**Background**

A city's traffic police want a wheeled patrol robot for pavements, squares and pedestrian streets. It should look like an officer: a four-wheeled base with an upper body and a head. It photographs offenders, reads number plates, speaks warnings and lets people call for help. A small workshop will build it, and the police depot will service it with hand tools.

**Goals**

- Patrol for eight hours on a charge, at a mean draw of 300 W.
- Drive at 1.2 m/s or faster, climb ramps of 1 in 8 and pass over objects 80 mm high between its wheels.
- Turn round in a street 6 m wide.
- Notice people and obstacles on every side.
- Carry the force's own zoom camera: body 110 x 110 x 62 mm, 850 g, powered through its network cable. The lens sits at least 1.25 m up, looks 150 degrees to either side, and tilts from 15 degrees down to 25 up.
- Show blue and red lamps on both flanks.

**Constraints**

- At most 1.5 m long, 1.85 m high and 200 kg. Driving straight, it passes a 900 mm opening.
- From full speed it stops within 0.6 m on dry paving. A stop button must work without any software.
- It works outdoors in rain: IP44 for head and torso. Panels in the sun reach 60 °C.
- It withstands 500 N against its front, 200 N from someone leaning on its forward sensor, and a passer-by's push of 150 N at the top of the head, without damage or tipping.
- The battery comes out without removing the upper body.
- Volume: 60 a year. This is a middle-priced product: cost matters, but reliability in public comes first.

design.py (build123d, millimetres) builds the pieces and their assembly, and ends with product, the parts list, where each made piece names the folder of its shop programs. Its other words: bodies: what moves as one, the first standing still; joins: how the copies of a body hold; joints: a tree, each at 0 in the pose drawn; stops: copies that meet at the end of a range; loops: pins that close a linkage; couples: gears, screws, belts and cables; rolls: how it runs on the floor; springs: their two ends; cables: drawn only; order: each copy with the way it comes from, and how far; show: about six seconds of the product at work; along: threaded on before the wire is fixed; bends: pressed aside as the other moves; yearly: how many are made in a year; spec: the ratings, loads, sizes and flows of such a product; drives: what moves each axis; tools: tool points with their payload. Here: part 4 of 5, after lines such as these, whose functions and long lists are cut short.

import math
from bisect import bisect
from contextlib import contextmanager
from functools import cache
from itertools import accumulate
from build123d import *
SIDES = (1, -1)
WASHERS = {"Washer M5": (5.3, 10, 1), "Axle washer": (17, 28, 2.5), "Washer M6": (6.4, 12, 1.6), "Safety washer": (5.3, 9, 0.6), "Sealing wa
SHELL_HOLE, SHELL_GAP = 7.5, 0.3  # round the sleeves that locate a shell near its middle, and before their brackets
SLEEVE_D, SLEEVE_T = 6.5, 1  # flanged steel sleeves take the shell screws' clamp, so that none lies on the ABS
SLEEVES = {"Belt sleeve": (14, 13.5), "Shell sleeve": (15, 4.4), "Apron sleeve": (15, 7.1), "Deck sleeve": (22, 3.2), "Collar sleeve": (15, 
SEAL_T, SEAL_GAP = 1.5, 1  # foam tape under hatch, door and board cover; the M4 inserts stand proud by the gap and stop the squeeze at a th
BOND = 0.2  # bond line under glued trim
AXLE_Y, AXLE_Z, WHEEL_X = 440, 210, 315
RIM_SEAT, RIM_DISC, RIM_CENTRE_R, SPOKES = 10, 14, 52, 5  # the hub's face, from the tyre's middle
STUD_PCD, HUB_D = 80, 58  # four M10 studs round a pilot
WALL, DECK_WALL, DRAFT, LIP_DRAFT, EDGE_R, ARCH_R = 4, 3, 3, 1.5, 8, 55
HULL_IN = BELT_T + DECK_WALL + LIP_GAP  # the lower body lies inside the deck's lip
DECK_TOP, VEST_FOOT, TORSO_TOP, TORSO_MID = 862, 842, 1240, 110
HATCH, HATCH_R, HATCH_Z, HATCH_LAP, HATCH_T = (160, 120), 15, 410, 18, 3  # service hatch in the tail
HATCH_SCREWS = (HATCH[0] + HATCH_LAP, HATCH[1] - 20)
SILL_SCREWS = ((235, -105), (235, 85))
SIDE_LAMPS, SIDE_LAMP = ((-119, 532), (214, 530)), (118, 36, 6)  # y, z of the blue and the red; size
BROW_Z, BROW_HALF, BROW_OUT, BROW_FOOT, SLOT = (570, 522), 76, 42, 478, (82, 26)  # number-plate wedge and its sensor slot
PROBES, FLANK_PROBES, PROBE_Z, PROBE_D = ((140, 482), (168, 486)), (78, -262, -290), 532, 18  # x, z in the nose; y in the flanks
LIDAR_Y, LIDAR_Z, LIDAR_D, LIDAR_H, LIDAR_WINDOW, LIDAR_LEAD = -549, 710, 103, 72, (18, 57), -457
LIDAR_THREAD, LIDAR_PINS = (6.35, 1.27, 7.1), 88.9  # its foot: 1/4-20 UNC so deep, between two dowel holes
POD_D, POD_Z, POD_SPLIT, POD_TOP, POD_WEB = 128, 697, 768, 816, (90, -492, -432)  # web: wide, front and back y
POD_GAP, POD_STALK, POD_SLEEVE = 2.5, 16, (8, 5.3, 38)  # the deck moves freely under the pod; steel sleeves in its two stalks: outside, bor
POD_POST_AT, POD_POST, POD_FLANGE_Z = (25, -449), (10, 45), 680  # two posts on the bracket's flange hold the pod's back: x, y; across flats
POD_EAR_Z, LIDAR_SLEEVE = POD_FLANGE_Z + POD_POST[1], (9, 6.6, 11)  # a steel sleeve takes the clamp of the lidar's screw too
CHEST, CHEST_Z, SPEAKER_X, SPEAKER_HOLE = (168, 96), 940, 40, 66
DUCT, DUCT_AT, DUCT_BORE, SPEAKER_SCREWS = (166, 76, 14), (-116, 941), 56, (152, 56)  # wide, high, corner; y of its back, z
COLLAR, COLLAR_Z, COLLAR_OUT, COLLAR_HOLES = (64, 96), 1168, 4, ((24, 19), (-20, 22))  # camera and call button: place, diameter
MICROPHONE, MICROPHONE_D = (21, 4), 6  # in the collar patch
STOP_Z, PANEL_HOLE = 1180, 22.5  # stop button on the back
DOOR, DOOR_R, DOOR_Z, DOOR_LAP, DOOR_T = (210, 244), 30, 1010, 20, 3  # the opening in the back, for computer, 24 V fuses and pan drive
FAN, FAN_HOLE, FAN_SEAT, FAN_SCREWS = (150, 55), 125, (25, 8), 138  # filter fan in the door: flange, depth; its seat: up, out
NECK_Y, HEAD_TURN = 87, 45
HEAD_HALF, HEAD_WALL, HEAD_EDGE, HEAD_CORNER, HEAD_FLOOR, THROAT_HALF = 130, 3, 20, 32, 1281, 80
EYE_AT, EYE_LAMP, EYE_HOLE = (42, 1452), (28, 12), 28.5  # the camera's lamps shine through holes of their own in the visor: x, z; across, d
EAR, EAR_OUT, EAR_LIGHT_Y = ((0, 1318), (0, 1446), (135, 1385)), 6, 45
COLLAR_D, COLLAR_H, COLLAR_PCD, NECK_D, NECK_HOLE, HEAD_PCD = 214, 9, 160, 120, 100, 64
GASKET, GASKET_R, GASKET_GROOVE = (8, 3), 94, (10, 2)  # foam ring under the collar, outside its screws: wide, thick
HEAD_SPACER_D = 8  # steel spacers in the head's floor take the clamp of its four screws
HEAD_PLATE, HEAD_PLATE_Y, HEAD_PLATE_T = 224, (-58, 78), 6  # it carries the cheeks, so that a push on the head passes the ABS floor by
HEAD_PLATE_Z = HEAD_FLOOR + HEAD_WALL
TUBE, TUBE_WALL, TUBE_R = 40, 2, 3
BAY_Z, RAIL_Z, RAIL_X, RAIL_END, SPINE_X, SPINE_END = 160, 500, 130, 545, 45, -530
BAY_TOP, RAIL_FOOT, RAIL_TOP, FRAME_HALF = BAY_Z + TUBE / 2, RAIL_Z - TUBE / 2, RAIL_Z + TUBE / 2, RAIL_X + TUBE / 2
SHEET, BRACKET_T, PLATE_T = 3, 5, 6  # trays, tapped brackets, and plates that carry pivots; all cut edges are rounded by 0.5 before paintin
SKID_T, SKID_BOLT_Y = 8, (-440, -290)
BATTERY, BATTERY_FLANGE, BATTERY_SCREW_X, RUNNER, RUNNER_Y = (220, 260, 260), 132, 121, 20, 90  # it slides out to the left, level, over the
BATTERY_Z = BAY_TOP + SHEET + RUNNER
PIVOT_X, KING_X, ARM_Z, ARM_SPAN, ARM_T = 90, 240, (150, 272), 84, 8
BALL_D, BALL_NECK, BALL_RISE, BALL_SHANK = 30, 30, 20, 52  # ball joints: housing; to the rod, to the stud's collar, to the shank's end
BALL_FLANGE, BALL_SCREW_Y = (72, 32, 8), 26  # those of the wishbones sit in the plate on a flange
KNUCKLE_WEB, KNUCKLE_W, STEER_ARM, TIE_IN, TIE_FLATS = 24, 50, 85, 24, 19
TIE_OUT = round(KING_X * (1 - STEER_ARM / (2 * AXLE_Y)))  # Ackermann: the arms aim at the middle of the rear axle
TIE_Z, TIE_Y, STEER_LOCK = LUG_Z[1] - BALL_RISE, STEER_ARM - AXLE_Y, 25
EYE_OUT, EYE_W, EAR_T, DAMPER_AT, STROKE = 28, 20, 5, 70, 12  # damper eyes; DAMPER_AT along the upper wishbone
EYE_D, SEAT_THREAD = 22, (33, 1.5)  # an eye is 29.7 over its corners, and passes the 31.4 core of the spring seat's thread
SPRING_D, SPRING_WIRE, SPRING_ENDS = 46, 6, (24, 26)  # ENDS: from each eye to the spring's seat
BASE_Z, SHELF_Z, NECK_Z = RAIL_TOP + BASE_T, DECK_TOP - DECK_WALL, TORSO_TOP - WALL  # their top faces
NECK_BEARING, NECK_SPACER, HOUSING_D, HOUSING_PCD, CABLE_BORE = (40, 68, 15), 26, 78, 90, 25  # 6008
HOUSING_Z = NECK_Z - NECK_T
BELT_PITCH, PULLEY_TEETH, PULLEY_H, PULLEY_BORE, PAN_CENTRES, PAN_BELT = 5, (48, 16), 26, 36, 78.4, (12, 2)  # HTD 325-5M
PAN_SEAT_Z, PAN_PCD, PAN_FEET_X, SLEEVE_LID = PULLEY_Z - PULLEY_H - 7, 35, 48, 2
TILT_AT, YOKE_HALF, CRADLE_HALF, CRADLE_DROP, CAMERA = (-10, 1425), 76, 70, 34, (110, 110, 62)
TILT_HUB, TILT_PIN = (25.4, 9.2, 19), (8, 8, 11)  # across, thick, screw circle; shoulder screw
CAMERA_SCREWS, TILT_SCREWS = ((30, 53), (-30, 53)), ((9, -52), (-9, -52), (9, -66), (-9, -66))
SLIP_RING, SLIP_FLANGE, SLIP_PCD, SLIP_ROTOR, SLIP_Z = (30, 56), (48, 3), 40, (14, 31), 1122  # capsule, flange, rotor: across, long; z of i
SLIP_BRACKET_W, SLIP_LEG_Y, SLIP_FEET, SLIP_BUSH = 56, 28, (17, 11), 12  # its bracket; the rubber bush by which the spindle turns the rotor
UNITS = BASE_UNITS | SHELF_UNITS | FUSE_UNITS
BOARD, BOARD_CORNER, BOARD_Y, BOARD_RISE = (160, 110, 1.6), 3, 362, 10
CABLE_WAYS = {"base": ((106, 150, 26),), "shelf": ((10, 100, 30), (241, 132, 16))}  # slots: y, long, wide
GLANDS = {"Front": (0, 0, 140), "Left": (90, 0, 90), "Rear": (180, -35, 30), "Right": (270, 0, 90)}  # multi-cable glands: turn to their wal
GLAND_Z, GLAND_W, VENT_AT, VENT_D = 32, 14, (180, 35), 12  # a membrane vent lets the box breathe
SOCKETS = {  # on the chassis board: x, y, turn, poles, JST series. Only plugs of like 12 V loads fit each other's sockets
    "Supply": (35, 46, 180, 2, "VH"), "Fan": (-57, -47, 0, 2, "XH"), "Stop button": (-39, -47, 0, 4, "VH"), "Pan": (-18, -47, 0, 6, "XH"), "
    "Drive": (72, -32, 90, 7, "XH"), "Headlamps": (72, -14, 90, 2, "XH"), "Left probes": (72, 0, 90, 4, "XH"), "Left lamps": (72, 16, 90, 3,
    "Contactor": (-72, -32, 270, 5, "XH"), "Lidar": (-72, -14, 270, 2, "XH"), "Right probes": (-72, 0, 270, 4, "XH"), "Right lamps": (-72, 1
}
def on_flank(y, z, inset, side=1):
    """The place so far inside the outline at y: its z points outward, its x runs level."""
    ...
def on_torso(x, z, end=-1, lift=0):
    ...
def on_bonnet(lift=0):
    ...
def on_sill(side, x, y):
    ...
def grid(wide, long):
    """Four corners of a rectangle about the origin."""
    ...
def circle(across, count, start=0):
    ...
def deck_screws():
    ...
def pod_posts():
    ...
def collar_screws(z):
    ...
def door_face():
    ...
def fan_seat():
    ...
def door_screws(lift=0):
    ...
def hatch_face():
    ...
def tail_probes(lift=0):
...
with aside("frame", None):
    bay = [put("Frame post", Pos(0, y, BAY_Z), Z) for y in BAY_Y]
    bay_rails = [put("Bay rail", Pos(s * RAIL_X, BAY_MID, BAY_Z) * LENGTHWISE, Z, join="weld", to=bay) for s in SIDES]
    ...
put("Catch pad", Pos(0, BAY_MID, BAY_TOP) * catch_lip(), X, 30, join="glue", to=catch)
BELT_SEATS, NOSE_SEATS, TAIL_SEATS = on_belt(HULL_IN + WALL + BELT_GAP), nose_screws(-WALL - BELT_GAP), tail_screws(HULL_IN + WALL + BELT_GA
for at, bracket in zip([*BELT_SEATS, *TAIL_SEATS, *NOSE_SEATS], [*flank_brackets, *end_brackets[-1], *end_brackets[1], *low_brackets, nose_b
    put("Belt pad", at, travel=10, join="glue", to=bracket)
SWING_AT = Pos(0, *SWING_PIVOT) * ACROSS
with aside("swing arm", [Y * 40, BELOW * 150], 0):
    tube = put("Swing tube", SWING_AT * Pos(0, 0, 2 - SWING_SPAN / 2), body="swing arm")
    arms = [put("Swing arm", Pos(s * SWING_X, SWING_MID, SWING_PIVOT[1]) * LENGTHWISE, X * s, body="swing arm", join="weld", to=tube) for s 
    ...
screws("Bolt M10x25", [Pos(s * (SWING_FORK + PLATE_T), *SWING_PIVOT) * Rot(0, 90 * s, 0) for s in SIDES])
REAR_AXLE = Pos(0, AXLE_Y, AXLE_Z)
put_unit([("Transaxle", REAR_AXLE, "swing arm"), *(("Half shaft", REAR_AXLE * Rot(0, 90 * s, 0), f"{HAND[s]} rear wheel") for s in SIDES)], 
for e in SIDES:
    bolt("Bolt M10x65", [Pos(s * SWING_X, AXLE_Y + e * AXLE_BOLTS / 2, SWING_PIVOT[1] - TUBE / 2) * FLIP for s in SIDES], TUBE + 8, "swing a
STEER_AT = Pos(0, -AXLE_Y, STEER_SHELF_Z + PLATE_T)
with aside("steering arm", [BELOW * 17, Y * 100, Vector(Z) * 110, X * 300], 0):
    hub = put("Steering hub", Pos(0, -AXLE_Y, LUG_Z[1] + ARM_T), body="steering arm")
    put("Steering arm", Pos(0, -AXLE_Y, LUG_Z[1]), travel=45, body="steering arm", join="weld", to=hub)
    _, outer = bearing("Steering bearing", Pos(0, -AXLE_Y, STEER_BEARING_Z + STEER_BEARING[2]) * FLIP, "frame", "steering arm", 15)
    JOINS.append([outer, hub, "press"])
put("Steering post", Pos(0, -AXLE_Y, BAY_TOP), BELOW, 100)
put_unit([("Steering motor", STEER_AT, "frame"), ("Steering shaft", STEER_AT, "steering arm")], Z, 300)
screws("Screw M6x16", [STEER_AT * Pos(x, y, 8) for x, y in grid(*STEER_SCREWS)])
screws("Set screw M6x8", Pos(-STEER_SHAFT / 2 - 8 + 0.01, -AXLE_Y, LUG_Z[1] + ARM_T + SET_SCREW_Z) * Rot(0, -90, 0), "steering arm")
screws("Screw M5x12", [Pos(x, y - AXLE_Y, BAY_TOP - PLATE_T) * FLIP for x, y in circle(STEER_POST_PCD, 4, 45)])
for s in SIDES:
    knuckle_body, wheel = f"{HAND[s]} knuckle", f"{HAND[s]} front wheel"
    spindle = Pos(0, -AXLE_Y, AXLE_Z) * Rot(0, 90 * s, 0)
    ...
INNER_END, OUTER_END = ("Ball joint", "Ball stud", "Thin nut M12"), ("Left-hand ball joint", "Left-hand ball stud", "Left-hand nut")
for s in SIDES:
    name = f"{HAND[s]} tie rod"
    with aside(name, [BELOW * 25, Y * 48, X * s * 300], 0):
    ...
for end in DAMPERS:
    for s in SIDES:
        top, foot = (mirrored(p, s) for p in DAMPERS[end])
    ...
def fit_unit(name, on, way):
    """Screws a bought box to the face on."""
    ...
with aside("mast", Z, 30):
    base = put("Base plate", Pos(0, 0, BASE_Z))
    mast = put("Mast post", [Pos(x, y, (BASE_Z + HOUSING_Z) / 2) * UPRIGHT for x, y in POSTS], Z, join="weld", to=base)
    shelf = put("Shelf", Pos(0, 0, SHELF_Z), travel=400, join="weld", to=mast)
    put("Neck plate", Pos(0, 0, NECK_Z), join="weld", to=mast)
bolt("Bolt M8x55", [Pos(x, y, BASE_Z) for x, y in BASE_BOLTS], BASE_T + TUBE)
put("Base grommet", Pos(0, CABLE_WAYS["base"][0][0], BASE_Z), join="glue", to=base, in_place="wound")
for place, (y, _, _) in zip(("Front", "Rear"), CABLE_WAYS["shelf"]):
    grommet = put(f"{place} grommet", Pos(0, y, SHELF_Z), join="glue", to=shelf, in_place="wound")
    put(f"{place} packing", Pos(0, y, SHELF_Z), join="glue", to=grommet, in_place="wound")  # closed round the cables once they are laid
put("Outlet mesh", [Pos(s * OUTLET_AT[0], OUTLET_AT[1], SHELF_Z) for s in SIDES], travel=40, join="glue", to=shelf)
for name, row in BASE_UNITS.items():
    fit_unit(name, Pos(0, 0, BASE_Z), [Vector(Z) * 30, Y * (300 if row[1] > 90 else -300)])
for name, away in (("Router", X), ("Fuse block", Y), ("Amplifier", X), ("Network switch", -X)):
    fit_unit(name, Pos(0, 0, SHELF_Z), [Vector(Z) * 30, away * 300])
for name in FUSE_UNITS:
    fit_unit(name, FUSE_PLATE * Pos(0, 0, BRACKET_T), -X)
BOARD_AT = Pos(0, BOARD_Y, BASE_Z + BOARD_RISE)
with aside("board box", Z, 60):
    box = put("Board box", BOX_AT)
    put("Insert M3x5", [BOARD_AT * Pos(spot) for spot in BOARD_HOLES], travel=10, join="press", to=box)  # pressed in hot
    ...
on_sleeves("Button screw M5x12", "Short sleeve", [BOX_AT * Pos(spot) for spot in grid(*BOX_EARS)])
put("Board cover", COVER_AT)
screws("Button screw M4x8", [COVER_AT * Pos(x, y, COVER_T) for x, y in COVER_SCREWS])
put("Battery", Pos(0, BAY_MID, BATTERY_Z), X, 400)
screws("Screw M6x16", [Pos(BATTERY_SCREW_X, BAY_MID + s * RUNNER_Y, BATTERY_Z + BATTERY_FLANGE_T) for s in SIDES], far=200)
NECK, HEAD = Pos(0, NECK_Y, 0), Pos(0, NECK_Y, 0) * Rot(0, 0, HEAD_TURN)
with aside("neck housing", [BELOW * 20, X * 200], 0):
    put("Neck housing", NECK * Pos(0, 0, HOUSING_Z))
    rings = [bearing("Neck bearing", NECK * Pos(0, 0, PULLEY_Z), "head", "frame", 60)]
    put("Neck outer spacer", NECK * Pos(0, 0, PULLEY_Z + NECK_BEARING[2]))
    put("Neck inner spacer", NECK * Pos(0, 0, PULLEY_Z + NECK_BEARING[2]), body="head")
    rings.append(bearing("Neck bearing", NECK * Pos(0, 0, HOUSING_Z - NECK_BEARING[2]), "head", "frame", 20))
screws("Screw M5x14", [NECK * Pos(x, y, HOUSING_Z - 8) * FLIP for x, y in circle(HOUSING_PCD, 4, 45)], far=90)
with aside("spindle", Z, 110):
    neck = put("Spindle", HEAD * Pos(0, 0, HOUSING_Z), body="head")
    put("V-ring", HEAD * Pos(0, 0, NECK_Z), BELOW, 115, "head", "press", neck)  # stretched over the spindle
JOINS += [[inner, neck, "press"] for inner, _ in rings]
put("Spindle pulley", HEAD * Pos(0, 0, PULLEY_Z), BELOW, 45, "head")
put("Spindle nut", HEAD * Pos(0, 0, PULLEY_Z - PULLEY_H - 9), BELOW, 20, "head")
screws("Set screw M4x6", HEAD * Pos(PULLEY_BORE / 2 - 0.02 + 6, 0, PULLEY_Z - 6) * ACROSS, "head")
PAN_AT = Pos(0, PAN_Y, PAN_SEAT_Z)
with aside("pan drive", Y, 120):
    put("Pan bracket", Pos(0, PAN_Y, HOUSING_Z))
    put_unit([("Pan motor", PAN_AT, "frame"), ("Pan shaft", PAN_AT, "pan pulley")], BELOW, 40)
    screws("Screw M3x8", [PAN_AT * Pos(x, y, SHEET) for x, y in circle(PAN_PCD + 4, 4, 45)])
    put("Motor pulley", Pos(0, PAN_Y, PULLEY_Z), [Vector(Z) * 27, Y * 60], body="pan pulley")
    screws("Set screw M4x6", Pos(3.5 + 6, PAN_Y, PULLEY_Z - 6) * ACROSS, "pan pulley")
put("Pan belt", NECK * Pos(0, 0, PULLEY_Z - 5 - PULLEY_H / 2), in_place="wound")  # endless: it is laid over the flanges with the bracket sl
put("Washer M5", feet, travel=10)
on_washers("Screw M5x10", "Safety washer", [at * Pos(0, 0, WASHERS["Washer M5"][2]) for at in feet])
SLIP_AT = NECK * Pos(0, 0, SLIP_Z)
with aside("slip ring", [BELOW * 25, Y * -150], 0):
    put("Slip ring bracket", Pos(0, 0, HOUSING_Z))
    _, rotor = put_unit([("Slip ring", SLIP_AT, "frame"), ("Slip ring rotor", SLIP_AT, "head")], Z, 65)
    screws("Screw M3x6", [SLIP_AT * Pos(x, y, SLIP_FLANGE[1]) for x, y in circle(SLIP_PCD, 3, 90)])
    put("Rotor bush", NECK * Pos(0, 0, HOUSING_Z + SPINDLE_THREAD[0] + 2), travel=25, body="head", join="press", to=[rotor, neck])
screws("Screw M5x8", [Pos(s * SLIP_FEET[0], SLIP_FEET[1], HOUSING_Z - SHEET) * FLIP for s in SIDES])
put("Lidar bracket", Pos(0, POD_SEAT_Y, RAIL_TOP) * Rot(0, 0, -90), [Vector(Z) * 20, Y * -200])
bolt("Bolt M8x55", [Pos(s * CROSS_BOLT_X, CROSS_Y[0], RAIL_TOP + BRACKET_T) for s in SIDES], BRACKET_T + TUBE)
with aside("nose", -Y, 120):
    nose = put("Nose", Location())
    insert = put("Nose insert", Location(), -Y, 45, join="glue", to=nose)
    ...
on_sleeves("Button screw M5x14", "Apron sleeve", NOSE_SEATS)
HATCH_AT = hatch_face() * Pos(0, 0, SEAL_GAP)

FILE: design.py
with aside("tail", Y, 120):
    tail = put("Tail", Location())
    put("Insert M4x5", [HATCH_AT * Pos(spot) for spot in grid(*HATCH_SCREWS)], travel=10, join="press", to=tail)  # pressed in hot
    put("Hatch seal", hatch_face(), travel=10, join="glue", to=tail)
    put("Ultrasonic probe", tail_probes(0.2), travel=20, join="glue", to=tail)
    with aside("hatch", Y, 50):
        put("Hatch", HATCH_AT)
        for name, s in (("Main switch", 1), ("Charge socket", -1)):
            put(name, HATCH_AT * Pos(s * HATCH_UNITS[0], 0, HATCH_T), travel=50)
            put("Panel nut", HATCH_AT * Pos(s * HATCH_UNITS[0], 0) * FLIP, travel=45)
    screws("Button screw M4x8", [HATCH_AT * Pos(x, y, HATCH_T) for x, y in grid(*HATCH_SCREWS)])
on_sleeves("Button screw M5x14", "Apron sleeve", TAIL_SEATS)
for s in SIDES:
    with aside(f"{HAND[s]} skirt", [BELOW * 2, X * s * 250], 0):
        skirt = put(f"{HAND[s].capitalize()} skirt", Location())
        for name, (y, z) in zip(("Blue lamp", "Red lamp"), SIDE_LAMPS):
            put(name, on_flank(y, z, HULL_IN - 0.1, s), travel=20, join="glue", to=skirt)
        put("Ultrasonic probe", [on_flank(y, PROBE_Z, HULL_IN - 0.1, s) for y in FLANK_PROBES], travel=20, join="glue", to=skirt)
    on_sleeves("Button screw M5x12", "Shell sleeve", [on_sill(s, x, y) * Pos(0, 0, -WALL - SHELL_GAP) for x, y in SILL_SCREWS])
with aside("guard", [BELOW * 10, Y * -400], 0):
    hoop = put("Guard hoop", Location())
    for name, (at, way), toward in zip(("Lower", "Upper", "Foot"), guard_bars(), (None, None, Y)):
        put(f"{name} guard bar", frame_at((0, at.Y, at.Z), X, (0, way.Y, way.Z)), toward or [Vector(0, way.Y, way.Z) * (340 - at.Z) * 0.9, Y * -60], 60, join="weld", to=hoop)
    put("Skid plate", Pos(0, 0, BAY_Z - TUBE / 2 - SKID_T), BELOW, join="weld", to=hoop)
bolt("Bolt M8x60", [Pos(s * SPINE_X, y, BAY_Z - TUBE / 2 - SKID_T) * FLIP for s in SIDES for y in SKID_BOLT_Y], SKID_T + TUBE, then=(X * 110,))

# ---- Deck, lidar and torso
deck = put("Deck", Location(), travel=750)
on_sleeves("Button screw M5x10", "Deck sleeve", [at * Pos(0, 0, -DECK_WALL) for at in deck_screws()])
on_sleeves("Button screw M5x20", "Belt sleeve", BELT_SEATS)
put("Belt strip", Location(), join="glue", to=deck, in_place="wound")
put("Antenna", on_bonnet(0.4), travel=20, join="glue", to=deck)
put("Foot seal", Location(), join="glue", to=deck, in_place="wound")
put("Pod post", [Pos(x, y, POD_FLANGE_Z) for x, y in pod_posts()])
with aside("lidar pod", -Y, 150):
    pod = put("Lidar pod", Location())
    put("Pod sleeve", pod_seats(), travel=50, join="glue", to=pod)
    put("Lidar sleeve", Pos(0, LIDAR_Y, LIDAR_Z - LIDAR_SLEEVE[2]), travel=15, join="glue", to=pod)
    put("Lidar", Pos(0, LIDAR_Y, LIDAR_Z))
    put("Washer M6", Pos(0, LIDAR_Y, POD_Z + 2) * FLIP, travel=10)
    put("Lidar screw", Pos(0, LIDAR_Y, POD_Z + 2 - WASHERS["Washer M6"][2]) * FLIP, travel=25)
on_washers("Screw M5x45", "Washer M5", [at * Pos(0, 0, POD_SLEEVE[2]) for at in pod_seats()])
on_sleeves("Button screw M5x14", "Short sleeve", [Pos(x, y, POD_EAR_Z) for x, y in pod_posts()])
put("Lidar cap", Location())
screws("Tapping screw 3.5x16", [Pos(s * 28, POD_WEB[1] + 18, POD_SPLIT + 5) for s in SIDES])
with aside("torso", Z, 470):
    torso = put("Torso", Location())
    put("Chest panel", Location(), axis_of(on_torso(0, CHEST_Z)), 20, join="glue", to=torso)
    put("Speaker duct", Location(), Y, 60, join="glue", to=torso)
    put("Speaker", duct_back(), Y, 30)
    screws("Tapping screw 3.5x9.5", [duct_back() * Pos(x, y, -3) * FLIP for x, y in grid(*SPEAKER_SCREWS)])
    put("Insert M4x5", door_screws(SEAL_GAP), travel=10, join="press", to=torso)  # pressed in hot
    put("Door seal", Location(), Y, 20, join="glue", to=torso)
    for s in SIDES:
        put(f"{HAND[s].capitalize()} oval", Location(), X * s, 30, join="glue", to=torso)
    put("Stop button", on_torso(0, STOP_Z, 1, 0.1), travel=50)
    put("Panel nut", on_torso(0, STOP_Z, 1, -WALL - 0.2) * FLIP, travel=45)
fit_unit("Computer", Pos(0, 0, SHELF_Z), [Vector(Z) * 45, Y * 250])  # through the door's opening
with aside("door", axis_of(door_face()), 80):
    put("Service door", Location())
    put_unit([("Fan", fan_seat(), "frame"), *((name, fan_seat() * Pos(0, 0, 3), "frame") for name in ("Filter mat", "Fan louvre"))], axis_of(fan_seat()), 70)
    screws("Tapping screw 3.5x9.5", [fan_seat() * Pos(x, y, 3) for x, y in grid(FAN_SCREWS, FAN_SCREWS)])
screws("Button screw M4x8", door_screws(SEAL_GAP + DOOR_T + 0.05))
patch = put("Collar patch", Location(), -Y, 30, join="glue", to=torso)
for name, (v, _) in zip(("Collar camera", "Call button"), COLLAR_HOLES):
    put(name, on_torso(0, COLLAR_Z, lift=COLLAR_OUT) * Pos(0, v), travel=35, join="glue", to=patch)  # bedded in sealant
put("Microphone", on_torso(0, COLLAR_Z, lift=COLLAR_OUT) * Pos(MICROPHONE), travel=20, join="glue", to=patch)
with aside("neck collar", Z, 60):
    collar = put("Neck collar", NECK * Pos(0, 0, TORSO_TOP))
    put("Neck gasket", NECK * Pos(0, 0, TORSO_TOP + GASKET_GROOVE[1] - GASKET[1]), BELOW, 10, join="glue", to=collar)
put("Sealing washer", collar_screws(TORSO_TOP + COLLAR_H), travel=10)  # the sleeves' flanges squeeze them by a fifth
on_sleeves("Button screw M5x25", "Collar sleeve", collar_screws(NECK_Z))  # with a sealing patch under their heads

# ---- Head
TILT = HEAD * Pos(0, *TILT_AT)
put("Neck sleeve", HEAD * Pos(0, 0, HEAD_FLOOR), body="head")
head_back = put("Head back", HEAD, body="head")
put("Head spacer", [HEAD * Pos(x, y, HEAD_FLOOR - SLEEVE_LID) for x, y in circle(HEAD_PCD, 4, 45)], travel=10, body="head")
put("Head plate", HEAD * Pos(0, 0, HEAD_PLATE_Z), body="head")
TILT_MOTOR = TILT * frame_at((-YOKE_HALF, 0, 0), Y, X)
TILT_HUB_AT = TILT_MOTOR * Pos(0, 0, YOKE_HALF - CRADLE_HALF + SHEET)
with aside("camera mount", Z, 280):
    yoke = put("Yoke", HEAD, body="head")
    put("Tilt bush", TILT * Pos(YOKE_HALF, 0, 0) * ACROSS, travel=10, body="head", join="press", to=yoke)
    with aside("cradle", Z, 90):
        put("Cradle", TILT, body="camera")
        put("Tilt hub", TILT_HUB_AT, travel=15, body="camera")
        screws("Button screw M3x8", [TILT_HUB_AT * Pos(u, v, -SHEET) * FLIP for u, v in circle(TILT_HUB[2], 3)], "camera")
    put("Shoulder screw", TILT * Pos(CRADLE_HALF + TILT_PIN[1], 0, 0) * ACROSS, travel=24, body="camera")
    put("Lock nut M6", TILT * Pos(CRADLE_HALF - SHEET, 0, 0) * ACROSS * FLIP, travel=12, body="camera")
    put_unit([("Tilt motor", TILT_MOTOR, "head"), ("Tilt shaft", TILT_MOTOR, "camera")], -axis_of(TILT_MOTOR), 25)
    screws("Screw M3x8", [TILT_MOTOR * Pos(u, v, SHEET) for u, v in TILT_SCREWS], "head", far=200)
    screws("Set screw M3x8", TILT_HUB_AT * Pos(0, 2.5 + 8, TILT_HUB[1] / 2) * ALONG, "camera")
screws("Screw M5x25", [HEAD * Pos(x, y, YOKE_Z + SHEET) for x, y in circle(HEAD_PCD, 4, 45)], "head", far=260)
put("Camera", TILT, travel=120, body="camera")
screws("Screw M3x6", [TILT * Pos(x, y, 3 - CRADLE_DROP) for x, y in CAMERA_SCREWS], "camera")
VISOR_AT = HEAD * Pos(0, -BOND, 0)
with aside("visor", axis_of(HEAD * Rot(90, 0, 0)), 60):
    visor = put("Visor", VISOR_AT, body="head")
    put("Eye lamp", [VISOR_AT * at for at in eyes()], travel=20, body="head", join="glue", to=visor)  # bedded in sealant
JOINS.append([visor, head_back, "glue"])
for s in SIDES:
    with aside(f"{HAND[s]} cheek", axis_of(HEAD * ACROSS) * s, 150):
        cheek = put(f"{HAND[s].capitalize()} cheek", HEAD, body="head", join="glue", to=[head_back, visor])
        put("Insert M5x8", [HEAD * at for at in cheek_screws(s)], travel=12, body="head", join="press", to=cheek)  # pressed in hot
    screws("Screw M5x14", [HEAD * at * Pos(0, 0, HEAD_PLATE_T) for at in cheek_screws(s)], "head", far=260)
    ear = HEAD * frame_at((s * HEAD_HALF, 0, EAR[2][1]), BELOW * s, X * s)
    put("Ear light", ear * Pos(0, EAR_LIGHT_Y), travel=15, body="head", join="glue", to=cheek)
    for name in ("Ear bezel", "Ear lens"):
        put(name, ear, travel=15, body="head", join="glue", to=cheek)
CAP = HEAD * cap_place()
with aside("cap", axis_of(CAP), 40):
    cap = put("Cap", CAP, body="head")
    put("Peak", CAP, -axis_of(CAP), 40, "head", "glue", cap)
screws("Tapping screw 2.9x9.5", [CAP * at for at in cap_screws()], "head")

# ---- Wheels
for axle, y in (("front", -AXLE_Y), ("rear", AXLE_Y)):
    for s in SIDES:
        name, at = f"{HAND[s]} {axle} wheel", Pos(s * WHEEL_X, y, AXLE_Z) * Rot(0, 90 * s, 0)
        with aside(name, X * s, 200):
            rim = put("Rim", at, body=name)
            put("Tyre", at, body=name, join="press", to=rim, in_place="opened")  # levered over the lip and seated by air
        put("Lock nut M10", [at * Pos(u, v, RIM_SEAT + RIM_DISC) for u, v in circle(STUD_PCD, 4, 45)], travel=25, body=name)


# ======================================================================= Joints
def joint(name, kind, on, moves, at, axis, **more):
    return {"name": name, "type": kind, "on": on, "moves": moves, "at": numbers(at), "axis": numbers(axis), **more}


def arm_travel(end, pivot, axis):
    """The angles of the left arm at which its damper is at the two ends of its stroke."""
    top, foot = DAMPERS[end]
    def stretch(angle):
        return (top - pivot - (foot - pivot).rotate(Axis((0, 0, 0), axis), angle)).length - damper_length(end)
    return [max((a / 100 * way for a in range(0, 1500, 2) if abs(stretch(a / 100 * way)) <= STROKE), key=abs) for way in (-1, 1)]


JOINTS = [
    joint("steering", "hinge", "frame", "steering arm", STEER_AT.position, Z, range=[-STEER_LOCK, STEER_LOCK]),
    joint("rear suspension", "hinge", "frame", "swing arm", SWING_AT.position, X, range=arm_travel("Rear", SWING_AT.position, X)),
    joint("head pan", "hinge", "frame", "head", (0, NECK_Y, HOUSING_Z), Z, range=[-170 - HEAD_TURN, 170 - HEAD_TURN]),
    joint("pan pulley", "hinge", "frame", "pan pulley", PAN_AT.position, Z),
    joint("camera tilt", "hinge", "head", "camera", TILT.position, -axis_of(TILT_MOTOR), range=[-20, 30]),
]
LOOPS, SPRINGS, STOPS = [], [], [{"joint": "rear suspension", "at": at, "between": ["Rear damper-1", "Rear damper rod-1"]} for at in JOINTS[1]["range"]]
for n, s in enumerate(SIDES, 1):
    hand = HAND[s]
    lower, upper, upright = f"{hand} lower wishbone", f"{hand} upper wishbone", f"{hand} knuckle"
    travel = arm_travel("Front", (PIVOT_X, 0, ARM_Z[1]), -Y)
    JOINTS += [
        joint(f"{hand} suspension", "hinge", "frame", upper, (s * PIVOT_X, -AXLE_Y, ARM_Z[1]), Y * -s, range=travel),
        joint(lower, "hinge", "frame", lower, (s * PIVOT_X, -AXLE_Y, ARM_Z[0]), Y * -s, range=travel),
        joint(f"{hand} kingpin", "ball", upper, upright, (s * KING_X, -AXLE_Y, ARM_Z[1]), Z),
        joint(f"{hand} tie rod", "ball", "steering arm", f"{hand} tie rod", (s * TIE_IN, TIE_Y, TIE_Z), Z),
        joint(f"{hand} front wheel", "hinge", upright, f"{hand} front wheel", (s * WHEEL_X, -AXLE_Y, AXLE_Z), X),
        joint(f"{hand} rear wheel", "hinge", "swing arm", f"{hand} rear wheel", (s * WHEEL_X, AXLE_Y, AXLE_Z), X),
    ]
    STOPS += [{"joint": name, "at": at, "between": [f"Front damper-{n}", f"Front damper rod-{n}"]} for name in (f"{hand} suspension", lower) for at in travel]
    LOOPS += [
        {"between": [lower, upright], "type": "ball", "at": [s * KING_X, -AXLE_Y, ARM_Z[0]], "axis": list(Z)},
        {"between": [f"{hand} tie rod", upright], "type": "ball", "at": [s * TIE_OUT, TIE_Y, TIE_Z], "axis": list(Z)},
    ]
    for end, arm in (("Front", upper), ("Rear", "swing arm")):
        top, foot = (mirrored(p, s) for p in DAMPERS[end])
        name, up = f"{hand} {end.lower()} damper", (top - foot).normalized()
        JOINTS += [joint(name, "hinge", "frame", name, top, damper_axis(end)), joint(f"{name} stroke", "slide", name, f"{name} rod", top + up * piston_z(end), up, range=[-STROKE, STROKE])]
        LOOPS.append({"between": [f"{name} rod", arm], "at": numbers(foot), "axis": numbers(damper_axis(end))})
        SPRINGS.append({"copy": f"{end} spring-{n}", "from": [name, numbers(top - up * SPRING_ENDS[0])], "to": [f"{name} rod", numbers(foot + up * SPRING_ENDS[1])]})


# ======================================================================= Cables
def cable(d, colour, start, *run, bend=5):
    """A cable from one end over corners to the other, in bends of so many diameters. An end is its terminal and a point before it; a point off the frame is (body, point)."""
    corners = [c if isinstance(c, tuple) and isinstance(c[0], str) else ("frame", c) for c in (*start, *run[:-1], *run[-1][::-1])]
    points = [Vector(p) for _, p in corners]
    legs = [b - a for a, b in zip(points, points[1:])]
    room = [leg.length * (0.95 if k in (0, len(legs) - 1) else 0.48) for k, leg in enumerate(legs)]
    through = [(0, points[0], legs[0])]
    for k, (a, b) in enumerate(zip(legs, legs[1:])):
        reach = min(max(bend * d * math.tan(math.radians(a.get_angle(b) / 2)), 2 * d), room[k], room[k + 1])
        through += [(k + 1, points[k + 1] - a.normalized() * reach, a), (k + 1, points[k + 1] + b.normalized() * reach, b)]
    through.append((-1, points[-1], legs[-1]))
    return {"d": d, "finish": f"{colour} rubber", "through": [[corners[k][0], numbers(p), numbers(way.normalized())] for k, p, way in through]}


def end_at(at, run, body="frame"):
    return [(body, at.position), (body, (at * Pos(0, 0, run)).position)]


def plug(name, k, z, along=0, across=0):
    """Plug -1, 0 or 1 of a unit; the cable rises from it to z."""
    at = plug_face(name, k) * Pos(along, across)
    return end_at(at, z - at.position.Z)


def plug_face(name, k):
    long, wide, high = UNITS[name][3:]
    return AT[name][0] * Pos(k * long / 4, 8 - wide / 2, high + 6)


def fuse(name, k, x, along=0):
    """A terminal on the fuse plate; the cable runs out from it to x."""
    at = plug_face(name, k) * Pos(along, 0)
    return end_at(at, at.position.X - x)


def socket(name, across=0):
    """A socket of the chassis board; its cable rises to the height of the glands."""
    return end_at(BOARD_AT * Pos(SOCKETS[name][0] + across, SOCKETS[name][1], BOARD[2]), SLOT_Z - BOARD_AT.position.Z - BOARD[2])


def behind(name, k, deep, run=25, across=0, body="frame"):
    """The back of a lamp, probe or switch."""
    return end_at(AT[name][k] * Pos(across, 0, -deep) * FLIP, run, body)


def up_the_mast(name, z, across=0):
    x = SOCKETS[name][0] + across
    return socket(name, across), (x, RISER_Y[0], SLOT_Z), (x, RISER_Y[1], SHELF_Z - 40), (x, RISER_Y[1], z)


def along_the_rail(name, x, y):
    start = BOARD_Y + SOCKETS[name][1]
    return socket(name), (x, start, SLOT_Z), (x, start - 70, RAIL_TOP + BRACKET_T + 3), (x, y, RAIL_TOP + BRACKET_T + 3)


def in_head(*points):
    return [("head", (HEAD * Pos(p)).position) for p in points]


def to_slip_ring(k):
    return end_at(SLIP_AT * Pos(*NECK_LEADS[k], -SLIP_RING[1]) * Pos(NECK_LEADS[k]) * FLIP, 45)


def up_the_neck(k, z):
    """From the slip ring's rotor through the spindle, with which the cable turns."""
    return end_at(HEAD * Pos(*NECK_LEADS[k], SLIP_Z + SLIP_ROTOR[1]), z - SLIP_Z - SLIP_ROTOR[1], "head")


def pole(x, z):
    foot = BATTERY_Z + BATTERY[2] - 25
    return end_at(Pos(x, POWER_Y - 6, foot), z - foot)


NECK_LEADS, TIGHT = ((-3, 2), (3, 2), (0, -3)), 3.5  # tilt motor, lamps and camera on the slip ring; the bends before the glands
SLOT_Z, RISER_Y, POWER_Y, FRONT_Y = BASE_Z + GLAND_Z, (266, CABLE_WAYS["shelf"][1][0]), CABLE_WAYS["base"][0][0], CABLE_WAYS["shelf"][0][0]
MOTOR_BOX = Pos(0, AXLE_Y - 66, AXLE_Z + MOTOR_RISE + 18)

# The cables are tied to the rails and mast every 150 mm, wear braided sleeves where they pass the belt brackets,
# and part at plugs where a shell comes off; ties, sleeves and plugs are not drawn
# Supply rails
#   48 V: LiFePO4 pack, 55 Ah, 60 A fuse, main switch. It feeds both converters through a 15 A branch fuse,
#         and over the contactor the drive controller (50 A peak from the pack) and, through a second 15 A fuse, the steering.
#   Charging: 15 A socket, 20 A fuse, the pack's own charging port, which passes no current outward. The board reads the socket's
#         pilot contact and keeps the contactor open while a plug is in.
#   24 V: converter, 10 A, to the fuse block: computer 2.5 A on a 5 A fuse, amplifier 1.3 A on 3 A, switch 0.8 A on 2 A, router 0.3 A on 1 A.
#   Power over Ethernet, IEEE 802.3af: the switch, limited to 0.35 A a port, for the head camera.
#   12 V: converter, 15 A, to the chassis board, which takes 8 A at most and fuses its outputs.
#   3.3 V: regulator on the chassis board, 0.1 A, for its controller and the two bus transceivers.
# Motors, brake and encoders
#   Transaxle motor: drive controller, 75 A peak, 3 x 10 mm2. Its Hall sensors: the same controller, 6 cores.
#   Spring brake, 48 V: the controller's brake output, 0.6 A, through the stop relay on the chassis board. A two-way suppressor
#         of 64 V stand-off lies across it there: it passes nothing at the full pack's 58.4 V, and lets the brake close fast.
#   Steering servo with its absolute encoder: its own driver; 48 V, 12 A peak, from its fuse; return and CAN from the drive controller.
#   Pan and tilt motors: a DRV8871 each on the chassis board, limited to 2.9 and 1.4 A. Their absolute encoders take 12 V and
#   report on the CAN bus; motor and encoder share a 6-core cable. The bus is a star from the chassis board, which carries both its 120 ohm terminators.
#   All of the head's leads pass a slip ring under the spindle (Ethernet, and 8 of its 12 rings of 2 A), so that no cable twists and the pan needs no stop.
# Stop circuit, which needs no software
#   One contact of the stop button feeds the coils of contactor and precharge relay, so it cuts traction and steering.
#   The other feeds the stop relay, whose one pole cuts the supply of both head drivers and whose other opens the brake's lead.
#   The board reads that contact and the contactor's mirror contact, and won't start again on a welded one. The computer stays on.
# Sensors, lamps and fan
#   Lidar: 12 V from the board, Ethernet to the switch. Depth sensor, collar camera, microphone, call button and satellite antenna: the computer.
#   Ultrasonic probes: a 12 V bus down each side and one across the tail, from the board, which has a TVS array on the RS-485 pair at each of their sockets.
#   Headlamps, side lamps, ear lights, the camera's two lamps and the filter fan: switched outputs of the board.
CABLES = [
    # 48 V
    cable(7, "red", pole(-40, 465), (-235, POWER_Y - 6, 465), fuse("Main fuse", 1, -235)),
    cable(7, "red", fuse("Main fuse", -1, -220), (-220, POWER_Y + 2, 445), (-85, POWER_Y + 2, 445), (-60, 420, 450), behind("Main switch", 0, 40, 60, 5)),
    cable(7, "red", behind("Main switch", 0, 40, 60, -5), (-22, 420, 455), (-18, POWER_Y, 455), (-18, POWER_Y, 650), plug("Contactor", 1, 650, 1.5)),
    cable(7, "red", plug("Contactor", -1, 635, -1.5), plug("Drive controller", -1, 635, -2)),
    cable(7, "black", pole(44, 675), plug("Drive controller", -1, 675, 8)),
    cable(7, "black", behind("Charge socket", 0, 40, 50, 4), (-20, 380, 418), (-85, POWER_Y + 2, 400), (-255, POWER_Y + 2, 400), fuse("Charge fuse", 1, -255)),
    cable(7, "black", fuse("Charge fuse", -1, -240), end_at(AT["Battery"][0] * Pos(-BATTERY[0] / 2 - 14, 0, BATTERY[2] - 48) * UPRIGHT, 116)),
    cable(4, "grey", socket("Charge"), (165, BOARD_Y + SOCKETS["Charge"][1], SLOT_Z), (165, 480, 445), behind("Charge socket", 0, 40, 40, -5)),
    cable(4, "red", plug("Contactor", 1, 612, -3, -3), plug("Precharge relay", 1, 612)),
    cable(4, "red", plug("Contactor", -1, 612, 3, -3), plug("Precharge relay", -1, 612)),
    cable(4, "red", plug("Contactor", 1, 625, -3, 3), (-210, 50, 625), fuse("Branch fuses", 1, -210, 2.2)),
    cable(4, "red", fuse("Branch fuses", 1, -220, -2.2), (-220, 70, 640), (-40, 80, 640), plug("Converter 24 V", -1, 640, -5)),
    cable(4, "red", plug("Drive controller", -1, 608, -10), (-205, -90, 608), fuse("Branch fuses", -1, -205, 2.2)),
    cable(4, "red", fuse("Branch fuses", -1, -228, -2.2), (-228, -90, 622), (-100, -260, 650), end_at(STEER_AT * Pos(14, 20, 208), 150)),
    cable(4, "black", pole(35, 590), plug("Converter 24 V", -1, 590, 5)),
    cable(6, "black", plug("Converter 24 V", 0, 615, -7), plug("Converter 12 V", 0, 615, 7)),
    # Drives
    cable(12, "orange", plug("Drive controller", 1, 710, 6), (60, POWER_Y, 710), (60, POWER_Y, 430), (80, 240, 445), end_at(MOTOR_BOX * Pos(92, 0), 100, "swing arm")),
    cable(6, "grey", plug("Drive controller", 1, 690, -8), (2, POWER_Y, 690), (2, POWER_Y, 430), (50, 260, 430), end_at(MOTOR_BOX * Pos(70, 0), 80, "swing arm")),
    cable(4, "yellow", socket("Brake"), (SOCKETS["Brake"][0], RISER_Y[0], SLOT_Z), (54, 255, 610), (18, POWER_Y, 610), (18, POWER_Y, 464), (80, 380, 464), end_at(REAR_AXLE * Pos(135, 0, MOTOR_RISE + 49), 75, "swing arm"), bend=TIGHT),
    cable(8, "orange", plug("Drive controller", 0, 622, -6), end_at(STEER_AT * Pos(0, 20, 208), 122)),
    cable(5, "violet", *along_the_rail("Drive", 121, -120), (121, -190, 605), (35, -190, 605), plug("Drive controller", 0, 605, 7), bend=TIGHT),
    cable(5, "grey", *along_the_rail("Contactor", -121, 150), (-121, 70, 612), plug("Contactor", 0, 612, 0, 2.5), bend=TIGHT),
    cable(4, "grey", plug("Contactor", 0, 608, 0, -2.5), plug("Precharge relay", 0, 608)),
    # 12 V and 24 V
    cable(5, "black", plug("Converter 12 V", -1, 600), (35, 458, 600), (35, 458, SLOT_Z), socket("Supply"), bend=TIGHT),
    cable(6, "black", plug("Converter 24 V", 1, 620), (42, RISER_Y[1], SHELF_Z - 40), (42, RISER_Y[1], 935), plug("Fuse block", 1, 935, -3)),
    cable(4, "black", plug("Fuse block", -1, 950, 3), plug("Computer", -1, 950, 8)),
    cable(4, "black", plug("Fuse block", 1, 912, 3), (147, 205, 912), plug("Amplifier", 1, 912)),
    cable(4, "black", plug("Fuse block", -1, 915, -3), (-109, 205, 915), plug("Network switch", 1, 915, 4)),
    cable(4, "black", plug("Fuse block", 0, 920), plug("Router", 0, 920)),
    # Up the mast
    cable(4, "black", *up_the_mast("Fan", 1010), behind("Fan", 0, FAN[1], 28), bend=TIGHT),
    cable(5, "yellow", *up_the_mast("Stop button", 1090), behind("Stop button", 0, 44, 50), bend=TIGHT),
    cable(4, "violet", *up_the_mast("Computer", 955), plug("Computer", 1, 955, 10), bend=TIGHT),
    cable(5, "grey", *up_the_mast("Pan", 980), end_at(PAN_AT * Pos(0, 0, -128) * FLIP, 33), bend=TIGHT),
    cable(5, "grey", *up_the_mast("Head", 960, -4), (-2, 140, 960), to_slip_ring(0), bend=TIGHT),
    cable(5, "grey", up_the_neck(0, 1329), *in_head((-40, 62, 1345)), end_at(TILT_MOTOR * Pos(16, -55, -12) * ACROSS, 56, "head")),
    cable(4, "white", *up_the_mast("Head", 945, 4), (10, 140, 945), to_slip_ring(1), bend=TIGHT),
    cable(4, "white", up_the_neck(1, 1329), *in_head((60, 62, 1350)), behind("Ear light", 0, 8, 22, 2, "head")),
    cable(4, "white", behind("Ear light", 0, 8, 18, -2, "head"), *in_head((70, 135, 1400), (-70, 135, 1400)), behind("Ear light", 1, 8, 18, -2, "head")),
    cable(4, "white", behind("Ear light", 1, 8, 14, 2, "head"), *in_head((-108, 30, 1465), (-85, -80, 1465)), behind("Eye lamp", 1, EYE_LAMP[1], 18, -5, "head")),
    cable(4, "white", behind("Eye lamp", 1, EYE_LAMP[1], 12, 5, "head"), *in_head((-40, -60, 1500), (40, -60, 1500)), behind("Eye lamp", 0, EYE_LAMP[1], 12, 0, "head")),
    # Data and sound
    cable(5, "blue", plug("Computer", -1, 955, -8), (-112, 262, 955), plug("Network switch", 0, 955)),
    cable(5, "blue", plug("Network switch", 1, 935, -4), plug("Router", -1, 935)),
    cable(5, "blue", plug("Network switch", -1, 965, 4), (-30, 80, 965), to_slip_ring(2)),
    cable(5, "blue", up_the_neck(2, 1349), *in_head((0, 105, 1365), (0, 115, 1425)), end_at(TILT * Pos(0, 45, 8) * ALONG, 30, "camera")),
    cable(5, "blue", plug("Network switch", -1, 935, -4), (-45, 50, 935), (-30, FRONT_Y, 910), (-30, FRONT_Y, 760), (-3, LIDAR_LEAD, 668), end_at(Pos(-3, LIDAR_Y + LIDAR_D / 2, LIDAR_Z + 15) * ALONG, LIDAR_LEAD - LIDAR_Y - LIDAR_D / 2)),
    cable(4, "grey", plug("Computer", 1, 975, 2), (147, 240, 975), plug("Amplifier", 0, 975)),
    cable(4, "white", plug("Amplifier", -1, 935), (125, -20, 935), behind("Speaker", 0, 53, 25, 50)),
    cable(4, "black", plug("Computer", 0, 1050, -9), (34, 205, 1050), (34, 30, 1050), (12, 0, 1165), behind("Collar camera", 0, 28, 22)),
    cable(4, "black", plug("Computer", 0, 1035, -3), (34, 215, 1035), (34, 20, 1035), behind("Call button", 0, 28, 22)),
    cable(4, "black", plug("Computer", 1, 1050, -9), (46, 205, 1050), (46, 10, 1050), behind("Microphone", 0, 14, 22)),
    cable(3, "black", plug("Computer", 0, 1000, 3), (22, 215, 1000), (28, FRONT_Y, 1000), (10, FRONT_Y, 770), (5, -270, 735), behind("Antenna", 0, 14, 22)),
    cable(4, "black", plug("Computer", 0, 985, 9), (28, 215, 985), (34, FRONT_Y, 985), (34, FRONT_Y, 750), (60, -400, 650), (60, -530, 560), (0, -555, BROW_Z[1] + 14), (0, -572, BROW_Z[1]), (0, -586, BROW_Z[1]), end_at(AT["Depth sensor"][0] * Pos(0, 8, -11.8) * FLIP, 12)),
    # Lamps and probes
    cable(4, "black", *along_the_rail("Lidar", -129, -300), (-60, -380, 655), (4, LIDAR_LEAD, 660), end_at(Pos(4, LIDAR_Y + LIDAR_D / 2, LIDAR_Z + 15) * ALONG, LIDAR_LEAD - LIDAR_Y - LIDAR_D / 2)),
    cable(4, "black", *along_the_rail("Headlamps", 129, -440), (162, -515, RAIL_TOP + BRACKET_T + 3), (158, -515, 445), behind("Headlamp", 0, 30, 28, 8)),
    cable(4, "black", behind("Headlamp", 0, 30, 24, -8), behind("Headlamp", 1, 30, 24)),
    cable(4, "grey", socket("Tail probes"), (-165, BOARD_Y + SOCKETS["Tail probes"][1], SLOT_Z), behind("Ultrasonic probe", 7, 14, 40, 4)),
]


def probe_links(chain, links, side):
    """Short leads from probe to probe; links: how far each stands out behind them, and its corners."""
    return [cable(2.5, "grey", behind("Ultrasonic probe", a, 14, run, -3 * side), *over, behind("Ultrasonic probe", b, 14, run, 3 * side)) for a, b, (run, over) in zip(chain, chain[1:], links)]


CABLES += probe_links((7, 6, 5, 4), ((20, [(-170, 535, 440)]), (15, []), (20, [(170, 535, 440)])), 1)
for n, s in enumerate(SIDES):
    hand, chain = HAND[s].capitalize(), [*(8 + 3 * n + k for k in range(3)), 2 + n, n]  # the side's probes, from back to front
    CABLES += [
        cable(4, "black", socket(f"{hand} lamps"), (s * 170, BOARD_Y + SOCKETS[f"{hand} lamps"][1], SLOT_Z), behind("Red lamp", n, 14, 50, 2.5 * s)),
        cable(4, "black", behind("Red lamp", n, 14, 70, -2.5 * s), behind("Blue lamp", n, 14, 70)),
        cable(4, "grey", socket(f"{hand} probes"), (s * 150, BOARD_Y + SOCKETS[f"{hand} probes"][1], SLOT_Z), (s * 220, 120, SLOT_Z), behind("Ultrasonic probe", chain[0], 14, 35, 4 * s)),
        *probe_links(chain, ((30, [(s * 285, -110, SLOT_Z)]), (18, []), (35, [(s * 235, -360, SLOT_Z), (s * 185, -505, RAIL_TOP)]), (15, [])), s),
    ]


# ======================================================================= Pieces
def made(material, finish, *names, **more):
    return {name: {"folder": name.lower().replace(" ", "_"), "material": material, "finish": finish, **more} for name in names}


def bought(what, material, finish, grams, **more):
    return {"bought": what, "material": material, "finish": finish, "grams": grams, **more}


def thread(male, d, pitch, start, end):
    return {"male": male, "d": d, "pitch": pitch, "from": numbers(start), "to": numbers(end)}


def tapped_holes(d, pitch, spots, z0, z1):
    return [thread(False, d, pitch, (x, y, z0), (x, y, z1)) for x, y in spots]


def standard(name):
    """The standard's name of a screw or nut."""
    kind, _, size = name.rpartition(" ")
    return {"Screw": "ISO4762", "Button screw": "ISO7380", "Bolt": "ISO4017", "Set screw": "ISO4026", "Tapping screw": "TAPPING", "Lock nut": "ISO7040", "Thin nut": "ISO4035", "Washer": "ISO7089", "Insert": "INSERT"}.get(kind, "") + " " + size


STEEL, PLATE_STEEL, ALUMINIUM, WHITE, BLACK = "mild steel S235", "structural steel S355", "aluminium 6061-T6", "#f2f2ee paint", "#18181a paint"
TRANSAXLE = "transaxle with differential, 48 V 1500 W brushless motor, 43.9:1, 10 N m spring brake 48 V"
STEERING = "servo gear motor 48 V 200 W, IP65, planetary 50:1, absolute encoder and CAN driver"
PAN, TILTER = "planetary gear motor 12 V 30 W, 100:1, with multiturn absolute encoder, CANopen", "worm gear motor 12 V 6 W, 5 rpm, with absolute encoder, CANopen"
BALL_JOINTS = {INNER_END: "ball joint, M12 shank, M10 stud", OUTER_END: "ball joint, left-hand M12 shank, M10 stud"}
FLANGE_JOINT = "suspension ball joint, forged, with a two-hole flange and an M10 stud"
SLIP = "capsule slip ring 30 x 56, Gigabit Ethernet with power and 12 rings of 2 A"
FILTER_FAN = "filter fan 150, IP54, 12 V 4 W, 55 m3/h, with G3 mat and clip-on louvre"
DAMPER = {end: f"oil damper, {damper_length(end):.0f} between eyes of {EYE_D} x {EYE_W}, {2 * STROKE} stroke, with bump stop" for end in DAMPERS}
STUD_THREAD = [thread(True, 10, 1.5, (0, 0, BALL_RISE), (0, 0, BALL_RISE + 22))]
PIECES = {
    **made("ABS", WHITE, "Deck", "Nose", "Tail", "Left skirt", "Right skirt", "Hatch", "Head back"),
    **made("ABS", "#dfe862 paint", "Torso"),
    **made("PC", "#15171c plastic", "Visor"),
    **made("PA12", WHITE, "Left oval", "Right oval", "Left probe bezel", "Right probe bezel", "Brow", "Lidar pod", "Lidar cap", "Left cheek", "Right cheek", "Cap"),
    **made("PA12", BLACK, "Collar patch", "Nose insert", "Neck collar", "Neck sleeve", "Ear bezel", "Board box"),
    **made("PA12", "#dfe862 paint", "Service door"),
    **made("PA12", "#3a3a44 paint", "Chest panel"),
    **made("PA12", "black plastic", "Speaker duct"),
    **made("PA12", "#1b1c40 paint", "Peak"),
    **made("resin", "#d8f2f0 plastic", "Ear lens"),
    **made("aluminium 5052-H32", WHITE, "Number plate"),
    **made(STEEL, BLACK, "Frame post", "Bay rail", "Spine rail", "Top rail", "Cross member", "Bulkhead", "Steering shelf", "Steering foot", "Swing packer", "Crush tube 14", "Crush tube 16"),
    **made(STEEL, BLACK, "Battery tray", "Battery runner", "Battery catch", "Fuse plate"),
    **made(PLATE_STEEL, BLACK, *(f"Belt bracket {k}" for k in "ABCD"), "Nose bracket", "Lidar bracket", "Sill bracket", "End bracket", "Swing lug", "Damper lug", "Wishbone plate", "Skid plate"),
    **made(STEEL, BLACK, "Swing tube", "Swing arm", "Swing brace", "Wishbone tube"),
    **made(STEEL, BLACK, "Guard hoop", "Upper guard bar", "Lower guard bar", "Foot guard bar"),
    **made(PLATE_STEEL, "zinc steel", "Left knuckle", "Right knuckle", "Stub axle", "Steering arm", "Steering hub"),
    **made("steel C45", "zinc steel", "Hub", "Tie rod", "Steering post"),
    **made("stainless steel 304", "stainless steel", "Swing pin", "Pivot sleeve"),
    **made(STEEL, "blackened steel", "Hub outer spacer", "Hub inner spacer"),
    **made("acetal (POM)", "black plastic", "Pivot bush"),
    **made("spring steel", "#1c3fd0 paint", "Front spring", "Rear spring"),
    **made("aluminium 6063-T6", "aluminium", "Mast post"),
    **made("aluminium 5052-H32", "aluminium", "Base plate", "Shelf", "Neck plate", "Pan bracket", "Slip ring bracket", "Head plate", "Yoke", "Cradle", "Board cover"),
    **made(ALUMINIUM, "anodised aluminium", "Neck housing", "Spindle", "Neck outer spacer", "Neck inner spacer"),
    **made("FR4", "green", "Chassis board"),
    **{name: {"bought": standard(name)} for name in AT if standard(name)[0] != " "},
    "Tyre": bought("turf tyre 16 x 6.5-8, tubeless", "rubber NR", "black rubber", 4600),
    "Rim": bought("cast wheel 8 x 5, four holes on 80, with valve", "aluminium A356", "aluminium", 1900, inside="#6c6e72 paint"),
    "Belt strip": bought("self-adhesive rubber trim 18 x 4", "rubber EPDM", "black rubber", 280),
    "Transaxle": bought(TRANSAXLE, "steel", "dark grey paint", 17500),
    "Half shaft": bought(TRANSAXLE, "steel", "blackened steel", 1600, threads=[thread(True, 10, 1.5, (x, y, WHEEL_X + RIM_SEAT), (x, y, WHEEL_X + RIM_SEAT + 30)) for x, y in circle(STUD_PCD, 4, 45)]),
    "Steering motor": bought(STEERING, "aluminium", "black paint", 2600),
    "Steering shaft": bought(STEERING, "steel", "steel", 130),
    "Pan motor": bought(PAN, "steel", "steel", 680, threads=tapped_holes(3, 0.5, circle(PAN_PCD + 4, 4, 45), 0, -8)),
    "Pan shaft": bought(PAN, "steel", "steel", 25),
    "Tilt motor": bought(TILTER, "zinc", "zinc", 200, threads=tapped_holes(3, 0.5, TILT_SCREWS, 0, -8)),
    "Tilt shaft": bought(TILTER, "steel", "steel", 15),
    **{joint: bought(what, "steel", "zinc steel", 105, threads=[thread(True, 12, 1.75, (-18, 0, 0), (-BALL_SHANK, 0, 0))]) for (joint, _, _), what in BALL_JOINTS.items()},
    **{stud: bought(what, "steel", "zinc steel", 45, threads=STUD_THREAD) for (_, stud, _), what in BALL_JOINTS.items()},
    "Left-hand nut": bought("thin nut ISO 4035 M12, left-hand", "steel", "zinc steel", 9, threads=tapped_holes(12, 1.75, [(0, 0)], 0, 6)),
    "Wishbone joint": bought(FLANGE_JOINT, "steel", "zinc steel", 170, threads=tapped_holes(8, 1.25, [(0, s * BALL_SCREW_Y) for s in SIDES], ARM_T / 2, ARM_T / 2 + BALL_FLANGE[2])),
    "Wishbone stud": bought(FLANGE_JOINT, "steel", "zinc steel", 45, threads=STUD_THREAD),
    **{f"{end} damper": bought(DAMPER[end], "steel", "black paint", 330) for end in DAMPERS},
    **{f"{end} damper rod": bought(DAMPER[end], "steel", "chrome", 190, threads=[thread(True, *SEAT_THREAD, (0, 0, SPRING_ENDS[1] - 8 - damper_length(end)), (0, 0, SPRING_ENDS[1] + 3 - damper_length(end)))]) for end in DAMPERS},
    **{f"{end} bump stop": bought(DAMPER[end], "rubber NR", "black rubber", 9) for end in DAMPERS},
    "Spring seat": bought("preload ring M33 x 1.5 with locking screw", "aluminium", "anodised aluminium", 14, threads=tapped_holes(*SEAT_THREAD, [(0, 0)], 0, -6)),
    **{f"Hub bearing {ring} ring": bought("ball bearing 6204-2RS", "steel", "steel", grams) for ring, grams in (("inner", 32), ("outer", 74))},
    **{f"Steering bearing {ring} ring": bought("ball bearing 6002-2RS", "steel", "steel", grams) for ring, grams in (("inner", 9), ("outer", 21))},
    **{f"Neck bearing {ring} ring": bought("ball bearing 6008-2RS", "steel", "steel", grams) for ring, grams in (("inner", 60), ("outer", 130))},
    "Circlip": bought("circlip DIN 472 47 x 1.75", "spring steel", "blackened steel", 8, flexible=True),
    "Safety washer": bought("serrated safety washer S 5, 5.3 x 9 x 0.6, drawn pressed flat", "spring steel", "zinc steel", 0.2),
    "Axle washer": bought("washer ISO 7092 M16, 300 HV", "steel", "zinc steel", 8),
    "Dust cap": bought("hub cap for a 47 mm bore", "steel", "zinc steel", 38),
    **{name: bought(f"flanged sleeve for M5, {SLEEVE_D} x {long}, flange {flange}", "steel", "black paint" if name in ("Belt sleeve", "Collar sleeve") else "zinc steel", round(0.1 * long + flange**2 / 170, 1)) for name, (flange, long) in SLEEVES.items()},
    "Head spacer": bought(f"spacer for M5, {HEAD_SPACER_D} x {HEAD_WALL + SLEEVE_LID}", "steel", "zinc steel", 1),
    **{f"{place} grommet": bought("edge grommet strip", "rubber EPDM", "black rubber", 6) for place in ("Base", "Front", "Rear")},
    **{f"{place} packing": bought("self-adhesive closed-cell foam strip, wound round the cables", "foam", "black rubber", 1) for place in ("Front", "Rear")},
    "Outlet mesh": bought("woven wire mesh disc 64, wire 0.3, openings 0.8", "stainless steel", "stainless steel", 3),
    **{f"{wall} gland": bought(f"push-in multi-cable gland with membranes, IP66, for a slot {long} x {GLAND_W}", "rubber EPDM", "black rubber", round(long / 8)) for wall, (_, _, long) in GLANDS.items()},
    "Vent plug": bought("push-in membrane vent 12, IP67", "plastic", "black plastic", 2),
    "Belt pad": bought("self-adhesive closed-cell foam pad 28 x 16 x 4", "foam", "black rubber", 0.3),
    "Catch pad": bought("self-adhesive closed-cell foam tape 16 x 4", "foam", "black rubber", 2),
    "Neck gasket": bought("self-adhesive closed-cell foam gasket ring, 8 x 3", "foam", "black rubber", 2),
    "Foot seal": bought("self-adhesive hollow sponge seal, D-section 8 x 6", "foam", "black rubber", 30),
    "Sealing washer": bought("sealing washer 6.3 x 15 x 1.5", "rubber EPDM", "black rubber", 0.3),
    "Pod sleeve": bought(f"spacer for M5, {POD_SLEEVE[0]} x {POD_SLEEVE[2]}", "steel", "zinc steel", 8),
    "Lidar sleeve": bought(f"spacer for M6, {LIDAR_SLEEVE[0]} x {LIDAR_SLEEVE[2]}", "steel", "zinc steel", 2.5),
    "Pod post": bought(f"hexagon spacer M5 x {POD_POST[1]}, male and female", "steel", "zinc steel", 30, threads=[thread(True, 5, 0.8, (0, 0, 0), (0, 0, -8)), *tapped_holes(5, 0.8, [(0, 0)], POD_POST[1], POD_POST[1] - 10)]),
    "Slip ring": bought(SLIP, "aluminium", "black paint", 90),
    "Slip ring rotor": bought(SLIP, "plastic", "black plastic", 20),
    "Rotor bush": bought(f"rubber bush {CABLE_BORE} x {SLIP_ROTOR[0]} x {SLIP_BUSH}", "rubber NBR", "black rubber", 5),
    **{f"{place} seal": bought("self-adhesive closed-cell foam tape 5 x 1.5", "foam", "black rubber", 1) for place in ("Hatch", "Door", "Cover")},
    "V-ring": bought("V-ring seal VA-45", "rubber NBR", "black rubber", 8),
    "Spindle nut": bought("self-locking shaft nut KMK 7, M35 x 1.5", "steel", "steel", 70, threads=tapped_holes(35, 1.5, [(0, 0)], 0, 9)),
    **{name: bought(f"toothed pulley HTD 5M, {PULLEY_TEETH[k]} teeth", "aluminium", "aluminium", grams, threads=[thread(False, 4, 0.7, (hole / 2, 0, -6), (hub / 2, 0, -6))]) for k, (name, hole, hub, grams) in enumerate((("Spindle pulley", PULLEY_BORE, 48, 190), ("Motor pulley", 8, 22, 30)))},
    "Pan belt": bought("toothed belt HTD 325-5M-12", "rubber CR", "black rubber", 16),

    "Tilt bush": bought("flanged plain bearing 8 x 10", "acetal (POM)", "grey plastic", 1),
    "Shoulder screw": bought("shoulder screw ISO 7379 8 x 8, M6", "steel", "blackened steel", 10, threads=[thread(True, 6, 1, (0, 0, -TILT_PIN[1]), (0, 0, -sum(TILT_PIN[1:])))]),
    "Tilt hub": bought("mounting hub for a 6 mm shaft, six M3 on 19", "aluminium", "aluminium", 11, threads=[*tapped_holes(3, 0.5, circle(TILT_HUB[2], 6), 0, TILT_HUB[1]), thread(False, 3, 0.5, (0, 3, TILT_HUB[1] / 2), (0, TILT_HUB[0] / 2, TILT_HUB[1] / 2))]),
    "Camera": bought("zoom camera, 9 W over Ethernet, IEEE 802.3af", "aluminium", "black paint", 850),
    "Eye lamp": bought("infrared LED lamp 28, IP67, 12 V 2 W", "aluminium", "#26262c plastic", 18),
    "Lidar": bought("16-line lidar, 12 V 8 W, Ethernet", "aluminium", "#141c5a plastic", 830, threads=tapped_holes(*LIDAR_THREAD[:2], [(0, 0)], 0, LIDAR_THREAD[2])),
    "Lidar screw": bought("button screw 1/4-20 UNC x 3/4", "stainless steel", "stainless steel", 6, threads=[thread(True, *LIDAR_THREAD[:2], (0, 0, 0), (0, 0, -19))]),
    "Battery": bought("LiFePO4 battery pack 48 V 55 Ah with protection board, thermistor and one-way charging port", "steel", "#1e2024 paint", 28000),
    "Drive controller": bought("brushless motor controller 48 V 75 A peak, IP65, CAN, brake output", "aluminium", "black plastic", 1000),
    "Contactor": bought("sealed contactor 100 A with mirror contact, coil 12 V 4 W", "plastic", "black plastic", 380),
    "Precharge relay": bought("sealed precharge relay with resistor 22 ohm 50 W, coil 12 V 1 W", "plastic", "black plastic", 90),
    "Main fuse": bought("sealed fuse holder with fuse 60 A 58 V", "plastic", "red plastic", 90),
    "Charge fuse": bought("sealed fuse holder with fuse 20 A 58 V", "plastic", "black plastic", 50),
    "Branch fuses": bought("sealed fuse holder with two fuses 15 A 58 V", "plastic", "black plastic", 60),
    "Fuse block": bought("blade fuse block with return rail and fuses 5, 3, 2 and 1 A, 32 V", "plastic", "black plastic", 70),
    "Converter 24 V": bought("DC converter 48 V to 24 V 240 W, IP67", "aluminium", "aluminium", 480),
    "Converter 12 V": bought("DC converter 48 V to 12 V 180 W, IP67", "aluminium", "aluminium", 380),
    "Computer": bought("navigation and vision computer with gyroscope and recorder, 24 V 60 W", "aluminium", "dark grey paint", 1900),
    "Router": bought("4G and Wi-Fi router with two antennas, 24 V 6 W", "steel", "dark grey paint", 380),
    "Amplifier": bought("audio amplifier 24 V 30 W", "aluminium", "black paint", 220),
    "Network switch": bought("Ethernet switch, five ports, IEEE 802.3af outputs from a 24 V supply, 4 W", "steel", "dark grey paint", 240),
    "Speaker": bought("twin loudspeaker 8 ohm 30 W, IP65, with gasket", "plastic", "black plastic", 900),
    "Microphone": bought("panel microphone 6, IP67", "aluminium", "black paint", 3),
    "Fan": bought(FILTER_FAN, "plastic", "dark grey plastic", 320),
    "Filter mat": bought(FILTER_FAN, "foam", "white plastic", 4),
    "Fan louvre": bought(FILTER_FAN, "plastic", "grey plastic", 70),
    "Headlamp": bought("LED lamp 44, 12 V 3 W", "plastic", "#2c2c30 plastic", 60),
    "Ultrasonic probe": bought("ultrasonic range probe 12 V", "plastic", "#e4e4e4 plastic", 12),
    "Depth sensor": bought("depth sensor module 5 V 2 W", "plastic", "black plastic", 45),
    "Blue lamp": bought("LED side lamp, blue, 12 V 2 W, self-adhesive", "PC", "#2a86d8 plastic", 35),
    "Red lamp": bought("LED side lamp, red, 12 V 2 W, self-adhesive", "PC", "#c4221c plastic", 35),
    "Ear light": bought("LED module 12 V 1 W", "plastic", "white plastic", 4),
    "Antenna": bought("satellite antenna, self-adhesive", "plastic", "#f2cf2a plastic", 60),
    "Collar camera": bought("panel camera 19, 5 V 1 W", "aluminium", "dark grey paint", 25),
    "Call button": bought("push button 22", "stainless steel", "stainless steel", 30),
    **{name: bought(what, "plastic", finish, grams, threads=[thread(True, 22, 1, (0, 0, 0), (0, 0, -40))]) for name, what, finish, grams in (
        ("Stop button", "emergency stop switch 22, two normally closed contacts", "red plastic", 70), ("Main switch", "battery switch 48 V 100 A", "red plastic", 140), ("Charge socket", "charge socket 58 V 15 A with pilot contact and cap", "black plastic", 50))},
    "Panel nut": bought("panel nut M22 x 1", "plastic", "black plastic", 4, threads=tapped_holes(22, 1, [(0, 0)], 0, 5)),
}

if __name__ == "__main__":
    assembly = Compound(children=[
        *[at * make_frame_post() for at in AT["Frame post"]],  # Frame post
        *[at * make_bay_rail() for at in AT["Bay rail"]],  # Bay rail
